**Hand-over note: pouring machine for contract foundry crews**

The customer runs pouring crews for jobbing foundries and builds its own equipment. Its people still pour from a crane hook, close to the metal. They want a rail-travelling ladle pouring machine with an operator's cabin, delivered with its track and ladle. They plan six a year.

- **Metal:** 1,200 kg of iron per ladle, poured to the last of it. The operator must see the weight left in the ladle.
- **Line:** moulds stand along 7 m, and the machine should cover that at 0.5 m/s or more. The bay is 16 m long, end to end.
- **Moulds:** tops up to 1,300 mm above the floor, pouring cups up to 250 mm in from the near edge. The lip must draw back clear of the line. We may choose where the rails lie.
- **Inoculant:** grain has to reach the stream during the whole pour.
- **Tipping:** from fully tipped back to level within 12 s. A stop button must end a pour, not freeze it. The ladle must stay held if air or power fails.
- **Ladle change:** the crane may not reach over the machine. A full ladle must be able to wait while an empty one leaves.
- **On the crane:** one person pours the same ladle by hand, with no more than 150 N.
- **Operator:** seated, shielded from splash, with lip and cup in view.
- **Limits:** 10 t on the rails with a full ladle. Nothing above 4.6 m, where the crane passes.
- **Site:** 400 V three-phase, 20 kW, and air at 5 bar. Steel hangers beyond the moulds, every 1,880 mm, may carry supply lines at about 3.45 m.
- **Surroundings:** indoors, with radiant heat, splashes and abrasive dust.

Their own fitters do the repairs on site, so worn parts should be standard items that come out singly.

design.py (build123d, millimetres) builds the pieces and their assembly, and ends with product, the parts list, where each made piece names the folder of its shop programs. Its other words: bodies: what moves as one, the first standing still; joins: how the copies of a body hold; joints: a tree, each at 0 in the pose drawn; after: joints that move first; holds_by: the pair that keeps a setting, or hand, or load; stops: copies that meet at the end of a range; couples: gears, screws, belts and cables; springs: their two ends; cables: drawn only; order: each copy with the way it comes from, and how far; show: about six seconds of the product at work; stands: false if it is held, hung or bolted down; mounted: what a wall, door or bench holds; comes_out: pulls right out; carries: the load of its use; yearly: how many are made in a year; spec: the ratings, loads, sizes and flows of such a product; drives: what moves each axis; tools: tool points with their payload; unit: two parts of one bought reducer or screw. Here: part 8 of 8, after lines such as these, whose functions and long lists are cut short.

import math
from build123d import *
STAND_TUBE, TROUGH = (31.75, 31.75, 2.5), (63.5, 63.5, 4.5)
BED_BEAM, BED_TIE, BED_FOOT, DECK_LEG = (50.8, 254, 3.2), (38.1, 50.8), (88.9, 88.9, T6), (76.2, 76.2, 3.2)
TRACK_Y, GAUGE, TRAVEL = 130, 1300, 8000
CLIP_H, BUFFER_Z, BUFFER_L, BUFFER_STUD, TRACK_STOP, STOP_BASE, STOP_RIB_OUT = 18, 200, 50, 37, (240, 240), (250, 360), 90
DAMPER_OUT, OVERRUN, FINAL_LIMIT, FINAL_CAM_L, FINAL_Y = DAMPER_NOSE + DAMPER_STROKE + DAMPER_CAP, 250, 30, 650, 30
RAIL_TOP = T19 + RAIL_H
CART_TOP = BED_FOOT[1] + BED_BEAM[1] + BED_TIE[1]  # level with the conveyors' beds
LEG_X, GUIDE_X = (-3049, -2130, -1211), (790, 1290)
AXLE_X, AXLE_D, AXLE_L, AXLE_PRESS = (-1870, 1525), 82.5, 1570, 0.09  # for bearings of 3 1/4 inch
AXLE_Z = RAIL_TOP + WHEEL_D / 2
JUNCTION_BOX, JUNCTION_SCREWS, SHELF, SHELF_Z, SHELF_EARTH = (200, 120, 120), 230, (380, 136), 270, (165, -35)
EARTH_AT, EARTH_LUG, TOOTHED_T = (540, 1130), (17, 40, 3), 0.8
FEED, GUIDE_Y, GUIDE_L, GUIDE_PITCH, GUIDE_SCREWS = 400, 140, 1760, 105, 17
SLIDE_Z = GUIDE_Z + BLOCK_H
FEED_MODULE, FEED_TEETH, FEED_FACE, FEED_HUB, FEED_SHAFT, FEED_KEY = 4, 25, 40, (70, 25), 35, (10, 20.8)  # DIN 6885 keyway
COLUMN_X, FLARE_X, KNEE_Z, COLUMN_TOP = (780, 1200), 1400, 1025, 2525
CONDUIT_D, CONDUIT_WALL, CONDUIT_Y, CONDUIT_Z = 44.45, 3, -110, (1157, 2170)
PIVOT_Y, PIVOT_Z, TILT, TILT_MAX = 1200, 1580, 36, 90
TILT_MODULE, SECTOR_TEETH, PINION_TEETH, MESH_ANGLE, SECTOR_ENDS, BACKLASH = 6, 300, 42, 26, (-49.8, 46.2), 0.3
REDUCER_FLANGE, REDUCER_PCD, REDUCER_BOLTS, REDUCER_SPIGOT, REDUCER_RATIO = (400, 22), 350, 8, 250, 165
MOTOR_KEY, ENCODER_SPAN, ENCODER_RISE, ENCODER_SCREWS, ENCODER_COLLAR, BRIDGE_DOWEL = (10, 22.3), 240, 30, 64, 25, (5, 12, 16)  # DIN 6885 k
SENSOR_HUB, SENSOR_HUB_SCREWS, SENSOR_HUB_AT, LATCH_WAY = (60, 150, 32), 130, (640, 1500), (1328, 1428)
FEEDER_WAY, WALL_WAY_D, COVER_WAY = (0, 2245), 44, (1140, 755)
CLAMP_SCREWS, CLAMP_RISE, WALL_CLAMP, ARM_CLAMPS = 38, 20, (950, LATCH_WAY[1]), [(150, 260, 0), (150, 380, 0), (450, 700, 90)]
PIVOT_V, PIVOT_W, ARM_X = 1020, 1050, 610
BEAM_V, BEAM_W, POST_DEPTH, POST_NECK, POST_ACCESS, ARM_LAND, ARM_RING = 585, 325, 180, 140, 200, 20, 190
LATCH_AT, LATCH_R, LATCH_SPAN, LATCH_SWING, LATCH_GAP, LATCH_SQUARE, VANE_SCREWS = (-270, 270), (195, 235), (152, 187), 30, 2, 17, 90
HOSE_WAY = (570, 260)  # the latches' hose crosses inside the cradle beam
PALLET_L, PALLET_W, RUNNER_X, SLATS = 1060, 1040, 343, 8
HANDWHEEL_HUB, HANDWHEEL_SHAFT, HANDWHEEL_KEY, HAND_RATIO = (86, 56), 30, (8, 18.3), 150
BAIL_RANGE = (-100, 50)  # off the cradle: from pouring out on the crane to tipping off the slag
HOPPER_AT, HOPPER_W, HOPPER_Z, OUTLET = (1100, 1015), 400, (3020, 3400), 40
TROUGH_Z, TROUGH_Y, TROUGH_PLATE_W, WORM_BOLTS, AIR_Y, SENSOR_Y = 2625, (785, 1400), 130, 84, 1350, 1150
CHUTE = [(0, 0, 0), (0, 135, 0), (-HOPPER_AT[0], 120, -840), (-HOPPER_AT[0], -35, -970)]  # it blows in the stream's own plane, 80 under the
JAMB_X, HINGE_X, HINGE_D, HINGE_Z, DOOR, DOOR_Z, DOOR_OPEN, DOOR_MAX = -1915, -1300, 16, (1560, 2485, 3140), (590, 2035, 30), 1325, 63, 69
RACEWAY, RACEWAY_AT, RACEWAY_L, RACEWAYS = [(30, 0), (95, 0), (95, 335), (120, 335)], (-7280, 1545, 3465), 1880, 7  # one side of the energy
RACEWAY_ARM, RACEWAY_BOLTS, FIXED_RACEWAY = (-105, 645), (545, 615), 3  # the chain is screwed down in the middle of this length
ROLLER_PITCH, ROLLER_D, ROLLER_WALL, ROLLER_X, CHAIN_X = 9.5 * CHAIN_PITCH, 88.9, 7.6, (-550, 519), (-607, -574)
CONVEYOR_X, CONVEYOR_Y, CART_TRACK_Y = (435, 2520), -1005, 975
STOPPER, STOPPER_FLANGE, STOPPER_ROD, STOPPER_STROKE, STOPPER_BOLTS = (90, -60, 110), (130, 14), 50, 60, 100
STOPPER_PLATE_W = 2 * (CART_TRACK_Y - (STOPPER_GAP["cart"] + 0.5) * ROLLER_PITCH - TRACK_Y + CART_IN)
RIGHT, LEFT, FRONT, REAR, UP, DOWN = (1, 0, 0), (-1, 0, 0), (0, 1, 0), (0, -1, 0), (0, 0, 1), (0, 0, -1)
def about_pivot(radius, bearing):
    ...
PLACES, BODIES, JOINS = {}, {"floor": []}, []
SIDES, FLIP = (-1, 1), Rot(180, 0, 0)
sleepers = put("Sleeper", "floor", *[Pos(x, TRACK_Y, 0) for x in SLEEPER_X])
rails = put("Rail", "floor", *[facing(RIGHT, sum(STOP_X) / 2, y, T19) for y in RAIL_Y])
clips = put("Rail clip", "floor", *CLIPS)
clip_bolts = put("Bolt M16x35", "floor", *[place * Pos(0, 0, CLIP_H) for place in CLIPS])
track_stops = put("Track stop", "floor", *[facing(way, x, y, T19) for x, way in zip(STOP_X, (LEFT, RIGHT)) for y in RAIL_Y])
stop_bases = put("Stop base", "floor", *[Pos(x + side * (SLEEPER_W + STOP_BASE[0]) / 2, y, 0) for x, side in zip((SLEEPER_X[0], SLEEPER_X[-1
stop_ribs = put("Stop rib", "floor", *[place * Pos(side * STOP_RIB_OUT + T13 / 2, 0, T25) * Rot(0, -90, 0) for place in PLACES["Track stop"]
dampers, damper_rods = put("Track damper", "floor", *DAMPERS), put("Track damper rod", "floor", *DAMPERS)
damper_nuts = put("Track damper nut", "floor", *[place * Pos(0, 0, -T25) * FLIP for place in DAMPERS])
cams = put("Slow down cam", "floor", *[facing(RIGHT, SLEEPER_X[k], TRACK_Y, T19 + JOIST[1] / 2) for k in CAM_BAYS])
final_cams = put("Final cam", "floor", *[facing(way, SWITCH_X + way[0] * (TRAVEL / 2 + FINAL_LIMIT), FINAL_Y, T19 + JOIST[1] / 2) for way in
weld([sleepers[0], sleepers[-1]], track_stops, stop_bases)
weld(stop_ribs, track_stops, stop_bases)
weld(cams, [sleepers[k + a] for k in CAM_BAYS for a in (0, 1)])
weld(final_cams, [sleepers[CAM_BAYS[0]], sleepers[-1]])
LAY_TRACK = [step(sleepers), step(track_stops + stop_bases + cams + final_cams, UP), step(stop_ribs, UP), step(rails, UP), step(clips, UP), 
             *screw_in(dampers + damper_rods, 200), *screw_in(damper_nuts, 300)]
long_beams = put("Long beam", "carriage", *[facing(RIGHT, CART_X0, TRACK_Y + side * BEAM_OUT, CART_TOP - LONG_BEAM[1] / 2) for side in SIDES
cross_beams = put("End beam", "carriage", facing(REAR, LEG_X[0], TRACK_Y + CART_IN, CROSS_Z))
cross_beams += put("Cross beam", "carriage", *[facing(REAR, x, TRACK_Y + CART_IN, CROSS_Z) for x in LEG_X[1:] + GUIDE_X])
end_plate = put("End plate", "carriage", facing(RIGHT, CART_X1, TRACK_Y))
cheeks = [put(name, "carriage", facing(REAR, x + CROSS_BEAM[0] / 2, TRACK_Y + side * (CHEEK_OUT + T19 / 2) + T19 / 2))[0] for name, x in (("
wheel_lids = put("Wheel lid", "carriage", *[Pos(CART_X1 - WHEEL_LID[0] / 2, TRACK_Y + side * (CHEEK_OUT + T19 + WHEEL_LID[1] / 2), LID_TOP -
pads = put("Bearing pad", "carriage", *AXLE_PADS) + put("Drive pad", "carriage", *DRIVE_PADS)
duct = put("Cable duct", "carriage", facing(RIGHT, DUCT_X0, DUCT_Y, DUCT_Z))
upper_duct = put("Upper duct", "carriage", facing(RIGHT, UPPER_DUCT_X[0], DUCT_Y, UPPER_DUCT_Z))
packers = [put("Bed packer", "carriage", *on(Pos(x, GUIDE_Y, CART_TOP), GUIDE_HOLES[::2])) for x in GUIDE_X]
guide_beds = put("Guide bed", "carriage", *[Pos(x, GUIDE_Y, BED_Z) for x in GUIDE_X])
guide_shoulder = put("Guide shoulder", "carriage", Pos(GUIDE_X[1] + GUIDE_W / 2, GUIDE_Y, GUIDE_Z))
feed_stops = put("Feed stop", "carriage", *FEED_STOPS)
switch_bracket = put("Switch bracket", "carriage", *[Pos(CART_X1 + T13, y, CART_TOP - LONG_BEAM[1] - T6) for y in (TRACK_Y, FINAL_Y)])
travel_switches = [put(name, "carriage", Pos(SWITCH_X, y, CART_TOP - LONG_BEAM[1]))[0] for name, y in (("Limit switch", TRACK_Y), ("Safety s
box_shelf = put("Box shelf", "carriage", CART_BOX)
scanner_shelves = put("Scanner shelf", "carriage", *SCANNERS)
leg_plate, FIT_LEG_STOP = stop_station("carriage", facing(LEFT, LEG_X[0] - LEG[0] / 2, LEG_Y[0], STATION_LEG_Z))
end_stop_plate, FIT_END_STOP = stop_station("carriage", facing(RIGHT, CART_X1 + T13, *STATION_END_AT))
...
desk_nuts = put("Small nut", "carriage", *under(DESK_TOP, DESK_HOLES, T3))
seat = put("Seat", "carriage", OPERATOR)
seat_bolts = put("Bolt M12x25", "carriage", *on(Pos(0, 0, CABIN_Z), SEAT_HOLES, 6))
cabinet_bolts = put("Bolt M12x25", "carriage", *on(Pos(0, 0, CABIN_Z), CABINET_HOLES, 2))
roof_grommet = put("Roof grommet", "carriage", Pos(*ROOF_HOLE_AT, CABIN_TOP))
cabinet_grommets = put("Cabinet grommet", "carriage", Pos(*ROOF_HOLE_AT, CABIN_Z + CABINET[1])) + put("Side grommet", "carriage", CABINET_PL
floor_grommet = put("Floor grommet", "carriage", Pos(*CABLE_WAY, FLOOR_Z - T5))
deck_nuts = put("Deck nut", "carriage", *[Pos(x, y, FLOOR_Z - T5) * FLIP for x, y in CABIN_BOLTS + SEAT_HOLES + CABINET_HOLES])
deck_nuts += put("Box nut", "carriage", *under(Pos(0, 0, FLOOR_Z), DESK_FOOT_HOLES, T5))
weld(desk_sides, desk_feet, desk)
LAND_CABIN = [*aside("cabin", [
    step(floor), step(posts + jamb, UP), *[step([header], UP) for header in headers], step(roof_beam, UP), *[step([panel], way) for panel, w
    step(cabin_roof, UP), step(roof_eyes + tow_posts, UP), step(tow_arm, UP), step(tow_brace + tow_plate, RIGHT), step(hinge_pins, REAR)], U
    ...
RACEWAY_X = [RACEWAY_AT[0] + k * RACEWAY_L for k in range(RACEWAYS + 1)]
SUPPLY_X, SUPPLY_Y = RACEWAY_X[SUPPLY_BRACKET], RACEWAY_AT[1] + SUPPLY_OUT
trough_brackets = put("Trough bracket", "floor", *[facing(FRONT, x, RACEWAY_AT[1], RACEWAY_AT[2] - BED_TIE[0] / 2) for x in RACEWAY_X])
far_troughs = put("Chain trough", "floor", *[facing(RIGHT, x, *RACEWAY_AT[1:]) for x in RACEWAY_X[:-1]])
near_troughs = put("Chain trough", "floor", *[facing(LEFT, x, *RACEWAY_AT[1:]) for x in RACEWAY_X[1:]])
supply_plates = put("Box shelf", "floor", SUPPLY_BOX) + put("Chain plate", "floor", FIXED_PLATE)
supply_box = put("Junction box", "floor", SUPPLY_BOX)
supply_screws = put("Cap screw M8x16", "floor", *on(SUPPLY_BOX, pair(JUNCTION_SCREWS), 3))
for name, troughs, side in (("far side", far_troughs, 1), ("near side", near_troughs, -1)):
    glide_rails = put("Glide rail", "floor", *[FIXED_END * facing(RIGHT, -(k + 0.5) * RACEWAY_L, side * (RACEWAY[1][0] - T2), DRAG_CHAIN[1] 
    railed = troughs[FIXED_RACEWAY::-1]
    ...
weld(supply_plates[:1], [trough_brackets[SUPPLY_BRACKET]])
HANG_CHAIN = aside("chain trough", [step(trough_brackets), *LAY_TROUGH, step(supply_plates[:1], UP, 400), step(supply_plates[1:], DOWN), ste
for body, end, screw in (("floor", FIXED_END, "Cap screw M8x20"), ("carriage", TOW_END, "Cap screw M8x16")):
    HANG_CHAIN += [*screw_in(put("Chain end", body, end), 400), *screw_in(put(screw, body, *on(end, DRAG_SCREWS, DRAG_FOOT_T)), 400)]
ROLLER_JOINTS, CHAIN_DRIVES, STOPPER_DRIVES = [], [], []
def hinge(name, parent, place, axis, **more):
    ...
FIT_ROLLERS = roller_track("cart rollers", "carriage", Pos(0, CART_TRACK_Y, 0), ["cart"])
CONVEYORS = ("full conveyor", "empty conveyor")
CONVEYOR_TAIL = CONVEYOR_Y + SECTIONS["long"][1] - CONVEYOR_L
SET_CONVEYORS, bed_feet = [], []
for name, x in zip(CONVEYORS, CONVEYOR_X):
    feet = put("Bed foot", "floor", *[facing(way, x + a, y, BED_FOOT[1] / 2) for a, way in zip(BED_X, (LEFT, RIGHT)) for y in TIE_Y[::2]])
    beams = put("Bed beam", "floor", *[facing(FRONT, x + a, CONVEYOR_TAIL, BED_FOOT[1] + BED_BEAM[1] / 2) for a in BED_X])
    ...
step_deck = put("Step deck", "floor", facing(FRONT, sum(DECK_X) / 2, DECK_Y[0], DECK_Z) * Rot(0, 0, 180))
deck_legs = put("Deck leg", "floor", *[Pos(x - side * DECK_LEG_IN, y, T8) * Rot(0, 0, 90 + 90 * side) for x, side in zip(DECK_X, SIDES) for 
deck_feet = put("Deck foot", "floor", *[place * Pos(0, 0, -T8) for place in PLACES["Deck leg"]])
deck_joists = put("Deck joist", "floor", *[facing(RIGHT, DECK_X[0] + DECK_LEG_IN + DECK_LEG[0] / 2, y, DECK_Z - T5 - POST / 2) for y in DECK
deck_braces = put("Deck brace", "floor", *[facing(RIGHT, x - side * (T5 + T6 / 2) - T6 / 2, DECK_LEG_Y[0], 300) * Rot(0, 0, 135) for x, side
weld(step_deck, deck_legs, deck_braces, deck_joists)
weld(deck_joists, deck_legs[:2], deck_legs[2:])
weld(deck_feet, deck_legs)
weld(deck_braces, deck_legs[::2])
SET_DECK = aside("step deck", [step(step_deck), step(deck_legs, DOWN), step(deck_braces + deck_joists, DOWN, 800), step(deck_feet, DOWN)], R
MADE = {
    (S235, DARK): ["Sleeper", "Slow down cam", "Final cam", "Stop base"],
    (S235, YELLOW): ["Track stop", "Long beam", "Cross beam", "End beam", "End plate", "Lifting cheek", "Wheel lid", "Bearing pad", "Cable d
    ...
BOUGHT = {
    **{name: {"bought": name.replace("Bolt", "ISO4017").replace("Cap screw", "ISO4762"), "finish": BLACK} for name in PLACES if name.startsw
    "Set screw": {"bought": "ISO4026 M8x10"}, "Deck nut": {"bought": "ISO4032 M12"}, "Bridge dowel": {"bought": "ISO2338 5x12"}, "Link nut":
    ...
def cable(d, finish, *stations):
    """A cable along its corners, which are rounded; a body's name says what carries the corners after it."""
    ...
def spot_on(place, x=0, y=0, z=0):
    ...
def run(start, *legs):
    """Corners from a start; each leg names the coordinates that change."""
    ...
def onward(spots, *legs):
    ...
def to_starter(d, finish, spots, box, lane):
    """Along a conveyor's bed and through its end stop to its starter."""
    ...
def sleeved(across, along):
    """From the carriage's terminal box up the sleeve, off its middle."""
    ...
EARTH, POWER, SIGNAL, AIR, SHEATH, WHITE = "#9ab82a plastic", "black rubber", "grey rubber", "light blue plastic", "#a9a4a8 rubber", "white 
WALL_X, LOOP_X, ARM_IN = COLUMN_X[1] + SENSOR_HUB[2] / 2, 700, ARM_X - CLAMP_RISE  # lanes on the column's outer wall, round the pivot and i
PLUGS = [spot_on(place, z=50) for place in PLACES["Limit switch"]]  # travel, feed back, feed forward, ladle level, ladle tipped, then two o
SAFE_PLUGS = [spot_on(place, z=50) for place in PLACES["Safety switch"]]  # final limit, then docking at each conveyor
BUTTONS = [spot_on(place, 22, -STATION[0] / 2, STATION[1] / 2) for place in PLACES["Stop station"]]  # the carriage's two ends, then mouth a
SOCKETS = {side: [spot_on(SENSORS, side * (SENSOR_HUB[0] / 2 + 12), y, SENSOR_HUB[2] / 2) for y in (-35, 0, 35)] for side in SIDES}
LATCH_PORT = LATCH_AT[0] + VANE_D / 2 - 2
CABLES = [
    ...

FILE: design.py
    cable(20, POWER, *onward(sleeved(-8, -14), dict(x=1370, y=40, z=975), dict(x=COLUMN_X[1] + CONDUIT_D / 2, y=CONDUIT_Y, z=CONDUIT_Z[0] - 60), dict(z=CONDUIT_Z[1] + 25), dict(x=1285, y=FEEDER_WAY[0] - 125, z=FEEDER_WAY[1] + 30),
                             dict(x=1285, y=FEEDER_WAY[0], z=FEEDER_WAY[1]), dict(x=COVER_WAY[0] - 25), dict(x=COVER_WAY[0], y=COVER_HOLE.X, z=COVER_HOLE.Y - 80), dict(z=TROUGH_Z + 50), dict(x=HOPPER_AT[0] - 115))),
    cable(8, SIGNAL, *onward(sleeved(-16, 6), dict(x=1400, y=380, z=935), dict(x=WALL_X + 20, y=SENSOR_HUB_AT[0], z=KNEE_Z), dict(x=WALL_X, z=KNEE_Z + 100), dict(z=SENSOR_HUB_AT[1] - SENSOR_HUB[1] / 2 + 22))),
    cable(8, EARTH, *onward(sleeved(-4, 4), dict(x=1400, y=360, z=950), dict(x=WALL_X + 20, y=EARTH_AT[0], z=KNEE_Z - 10), dict(x=COLUMN_X[1] + 4.6, z=KNEE_Z + 30), dict(z=EARTH_AT[1] - EARTH_LUG[1]))),
    cable(8, WHITE, *onward(sleeved(-8, 18), dict(x=1410, y=400, z=925), dict(x=WALL_X + 20, y=745, z=KNEE_Z), dict(z=TROUGH_Z + 30), dict(y=AIR_Y - 80, z=TROUGH_Z + 110), dict(x=HOPPER_AT[0], y=AIR_Y), dict(z=TROUGH_Z + 54))),
    # The latches' two air hoses and their 24 V switch lead run in one fire sleeve, and coil round the pivot with slack; drawn as one cable
    cable(14, SHEATH, *onward(sleeved(5, 20), dict(x=1430, y=420, z=915), dict(x=COLUMN_X[1] + CLAMP_RISE, y=800, z=KNEE_Z + 35), dict(z=LATCH_WAY[1]), dict(y=WALL_CLAMP[0] + 60),
                              dict(x=1290, y=WALL_CLAMP[0] + 160), dict(y=LATCH_WAY[0]), dict(x=LOOP_X)), (LOOP_X, *about_pivot(280, 328)),
          "cradle", (LOOP_X, *about_pivot(280, 25)), (LOOP_X, *about_pivot(250, 65)),
          *[spot_on(LEVEL, ARM_IN, v, w) for v, w in ((850, 1260), (670, 1260), (ARM_CLAMPS[2][0], 1040), (ARM_CLAMPS[2][0], ARM_CLAMPS[1][1]), (0, ARM_CLAMPS[1][1]), (LATCH_PORT + 80, LATCH_AT[1] + 10), (LATCH_PORT, LATCH_AT[1] + 10))]),
    cable(14, SHEATH, "cradle", *[spot_on(LEVEL, side * x, v, HOSE_WAY[1]) for side in SIDES for x, v in ((ARM_IN, LATCH_PORT), (ARM_IN, 250), (HOSE_WAY[0], 400), (HOSE_WAY[0], BEAM_V))[::-side]]),
    cable(5, SIGNAL, "column", *run(PLUGS[3], dict(x=PLUGS[3].X + 22), dict(x=WALL_X, y=SOCKETS[-1][0].Y - 40, z=PLUGS[3].Z + 200), dict(z=SOCKETS[-1][0].Z), dict(y=SOCKETS[-1][0].Y))),
    cable(5, SIGNAL, "column", *run(PLUGS[4], dict(x=PLUGS[4].X + 22), dict(x=WALL_X, y=SOCKETS[-1][2].Y - 40, z=PLUGS[4].Z - 200), dict(z=SOCKETS[-1][2].Z), dict(y=SOCKETS[-1][2].Y))),
    cable(6, SIGNAL, "column", *run(spot_on(ENCODER, 0, 24, ENCODER_RISE + 17), dict(y=PIVOT_Y - 200), dict(x=WALL_X, y=PIVOT_Y - 350, z=SOCKETS[1][1].Z), dict(y=SOCKETS[1][1].Y))),
    cable(5, WHITE, "column", *run(spot_on(PLACES["Grain sensor"][0], z=50), dict(x=WALL_X), dict(y=SOCKETS[1][2].Y + 45), dict(z=SOCKETS[1][2].Z), dict(y=SOCKETS[1][2].Y))),
]
for k, (motor, box, gate) in enumerate(zip(PLACES["Roller gearmotor"][1:], PLACES["Conveyor starter"], PLACES["Stopper"][1:])):
    (x, y, z), (mouth, tail), (past, waiting), lane = box.position, BUTTONS[2 + 2 * k:][:2], PLUGS[7 + 2 * k:][:2], 8 * SIDES[k]
    CABLES += [
        cable(12, POWER, "floor", *run(spot_on(motor, -250, -215, 115), dict(z=z), dict(x=x - 260), dict(y=y - 60), dict(x=x - JUNCTION_BOX[0] / 2))),
        to_starter(8, AIR, [spot_on(gate, z=STOPPER[1])], box, 10),
        to_starter(5, SIGNAL, run(past, dict(z=CART_TOP + 20), dict(y=past.Y - STOPPER_PLATE_W / 2 - 25)), box, 20), to_starter(5, SIGNAL, [waiting], box, 28),
        to_starter(5, SIGNAL, run(SAFE_PLUGS[1 + k], dict(y=SAFE_PLUGS[1 + k].Y - 30)), box, 0),
        to_starter(5, SIGNAL, run(mouth, dict(z=BED_FOOT[1] - 20), dict(y=mouth.Y - 80), dict(x=x)), box, -8),
        cable(5, SIGNAL, "floor", *run(tail, dict(z=z + JUNCTION_BOX[1] / 2))),
        # Power, air and the interlock run under the rails and up a post of the hood to the supply box; drawn as one cable
        cable(14, POWER, "floor", *run((x, y - 60, z - JUNCTION_BOX[1] / 2), dict(z=8), dict(x=x + 200), dict(y=RACEWAY_AT[1] + RACEWAY_ARM[1] + lane), dict(x=RACEWAY_X[4] - 110 - lane), dict(z=RACEWAY_AT[2] + 80),
                                       dict(y=SUPPLY_Y + lane), dict(x=SUPPLY_X + JUNCTION_BOX[0] / 2)))]

LADLE_HOME = PIVOT_Y - PIVOT_V - PALLET_L / 2  # the runners' rear ends, level
LOADING = {"tilt": -TILT, "left latch": LATCH_SWING, "right latch": LATCH_SWING, "travel": CONVEYOR_X[0]}
BARRED, LET_THROUGH = {drive["joint"]: STOPPER_STROKE for drive in STOPPER_DRIVES}, {drive["joint"]: 0 for drive in STOPPER_DRIVES[:2]}
LADLE_RUN, ROLL_OUT = LADLE_HOME - CONVEYOR_TAIL - BUFFER_L, 1900
ROLL_TURN = round(360 * ROLL_OUT / math.pi / ROLLER_D)
IRON = LADLE * Pos(0, 0, 515)  # the middle of 171 litres of iron
CHUTE_MOUTH = PLACES["Delivery tube"][0].position + Vector(CHUTE[-1]) * 0.95 + Vector(CHUTE[-2]) * 0.05

product = {
    "name": "Rail-travelling foundry ladle pouring machine",
    "yearly": 6,
    "pieces": {**{name: {"folder": name.lower().replace(" ", "_"), "material": material, "finish": finish} for (material, finish), names in MADE.items() for name in names}, **BOUGHT},
    "bodies": BODIES,
    "joins": JOINS,
    "joints": [
        {"name": "travel", "type": "slide", "on": "floor", "moves": "carriage", "at": [0, TRACK_Y, RAIL_TOP], "axis": RIGHT, "range": [-TRAVEL / 2 - OVERRUN, TRAVEL / 2 + OVERRUN]},
        {"name": "feed", "type": "slide", "on": "carriage", "moves": "column", "at": [GUIDE_X[0], 0, SLIDE_Z], "axis": FRONT, "range": [0, FEED]},
        {"name": "tilt", "type": "hinge", "on": "column", "moves": "cradle", "at": [COLUMN_X[0], *PIVOT], "axis": LEFT, "range": [-TILT, TILT_MAX - TILT]},
        {"name": "ladle", "type": "slide", "on": "cradle", "moves": "ladle", "at": list(LEVEL.position), "axis": BACK, "range": [0, LADLE_RUN], "after": LOADING,
         "comes_out": True, "holds_by": ["Latch block-2", "Pallet pin-2"]},
        hinge("bail", "ladle", TRUNNIONS[0], LEFT, range=BAIL_RANGE, after={**LOADING, "ladle": LADLE_RUN}, holds_by=gearbox[:2]),  # the worm has no end stops: this is the range of use
        hinge("handwheel", "bail", HANDWHEEL, LEFT),
        *[hinge(name, "cradle", LEVEL * Pos(side * ARM_X, *LATCH_AT), RIGHT, range=[0, LATCH_SWING]) for name, side in zip(LATCHES, SIDES)],
        hinge("dosing screw", "column", SCREW, REAR),
        hinge("door", "carriage", Pos(*HINGE, HINGE_Z[1]), UP, range=[-DOOR_OPEN, DOOR_MAX - DOOR_OPEN], after={"door handle": 90}, lifts_off=True, holds_by="hand"),
        hinge("door handle", "door", HANDLE, INSIDE, range=[0, 90], holds_by=handle),  # with the door shut, its tongue lies 30 behind the jamb
        *[hinge(name, "carriage", Pos(x, TRACK_Y, AXLE_Z), FRONT) for name, x in zip(AXLES, AXLE_X)],
        hinge("feed pinion", "carriage", FEED_PINION, LEFT), hinge("tilt pinion", "column", PINION, LEFT), hinge("tilt rotor", "column", SERVO, UP),
        hinge("support wheel", "cradle", SUPPORT, SPOKE), *ROLLER_JOINTS],
    "stops": [
        *[{"joint": "travel", "at": side * (TRAVEL / 2 + OVERRUN), "between": [scrapers[k], damper_rods[k]]} for side, k in zip(SIDES, (0, 2))],
        *[{"joint": drive["joint"], "at": at, "between": drive["by"][::-1]} for drive in STOPPER_DRIVES for at in (0, STOPPER_STROKE)],
        {"joint": "feed", "at": 0, "between": [upper_cart[0], feed_stops[0]]}, {"joint": "feed", "at": FEED, "between": [upper_cart[0], feed_stops[1]]},
        {"joint": "ladle", "at": 0, "between": [pins[1], arms[1]]}, {"joint": "ladle", "at": LADLE_RUN, "between": [slats[0], "Buffer-1"]}],
    "couples": [
        *[{"follows": name, "drive": "travel", "between": [wheel, rails[0]], "friction": True} for name, wheel in zip(AXLES, ("Wheel-1", "Wheel-3"))],
        {"follows": "feed pinion", "drive": "feed", "ratio": 360 / (math.pi * FEED_MODULE * FEED_TEETH), "between": feed_pinion + rack},
        {"follows": "tilt pinion", "drive": "tilt", "ratio": -SECTOR_TEETH / PINION_TEETH, "between": pinion + sector},
        {"follows": "tilt rotor", "drive": "tilt pinion", "ratio": REDUCER_RATIO, "between": [reducer[2], reducer[1]], "unit": True},
        {"follows": "handwheel", "drive": "bail", "ratio": HAND_RATIO, "between": [gearbox[2], gearbox[0]], "unit": True},
        *CHAIN_DRIVES],
    "drives": [
        {"joint": "travel", "by": travel_drive, "rated": 6000, "peak": 9600, "speed": 600, "brake": True},
        {"joint": "feed", "by": feed_drive, "rated": 8000, "peak": 12000, "speed": 100, "brake": True},
        {"joint": "tilt", "by": servo, "rated": 38500, "peak": 48000, "speed": 10, "brake": True},  # 35.8 N m x 165 x 300 / 42 x 0.92
        {"joint": "dosing screw", "by": dosing_drive, "rated": 8, "peak": 8, "speed": 105},  # the clutch spares the hard-drawn spiral if a lump jams it
        *[{"joint": name, "by": [f"Latch actuator-{k}", f"Latch actuator shaft-{k}"], "rated": 19, "peak": 19, "speed": 90} for k, name in enumerate(LATCHES, 1)],
        *[{"joint": name, "by": [f"Roller gearmotor-{k}", f"Roller output-{k}"], "rated": 300, "peak": 480, "speed": 193, "brake": True} for k, name in enumerate(("cart rollers", *CONVEYORS), 1)],
        *STOPPER_DRIVES],
    "springs": SPRINGS,
    "tools": [{"on": "Lining-1", "at": list(IRON.position), "payload_kg": 1200}],
    "cables": CABLES,
    "order": [*LAY_TRACK, *SET_CARRIAGE, *FIT_FEED, *FIT_ROLLERS, *LAND_COLUMN, *FIT_TILT, *FIT_CRADLE, *CLOSE_COLUMN, *FIT_INOCULATOR, *LAND_CABIN, *SET_CONVEYORS, *SET_DECK, *LOAD_LADLE, *FIT_LATCHES, *HANG_CHAIN],
    "show": [
        {"move": {"feed": 180, **BARRED}, "seconds": 0.6}, {"move": {"tilt": 45, "feed": 390, "dosing screw": 720}, "seconds": 1.6}, {"move": {"tilt": -TILT, "feed": 0}, "seconds": 1.4},
        {"move": LOADING, "seconds": 0.7}, {"move": LET_THROUGH, "seconds": 0.2}, {"move": {"ladle": ROLL_OUT, "cart rollers": ROLL_TURN, "full conveyor": ROLL_TURN}, "seconds": 1.2},
        {"move": {"ladle": 0, "cart rollers": 0, "full conveyor": 0}, "seconds": 1.2}, {"move": {"left latch": 0, "right latch": 0, **BARRED}, "seconds": 0.3}, {"move": {"travel": -1200}, "seconds": 1},
        {"move": {"travel": 0, "tilt": 0}, "seconds": 1.2}],
    "carries": [{"on": ["Lining-1"], "newtons": 11800}, {"on": ["Seat-1"], "newtons": 1000}, {"on": ["Step deck-1"], "newtons": 1500}],
    "stands": False,
    "mounted": sleepers + stop_bases + bed_feet + deck_feet + trough_brackets,  # their anchors and grout belong to the site and are not drawn
    "spec": {"grams": 10_700_000, "volts": 400, "watts": 20000,
             "flows": [{"of": "air", "bar": 0.3, "in": [HOPPER_AT[0], AIR_Y, TROUGH_Z + TROUGH[1] / 2 + 18], "out": list(CHUTE_MOUTH), "bore": 4}]},
}
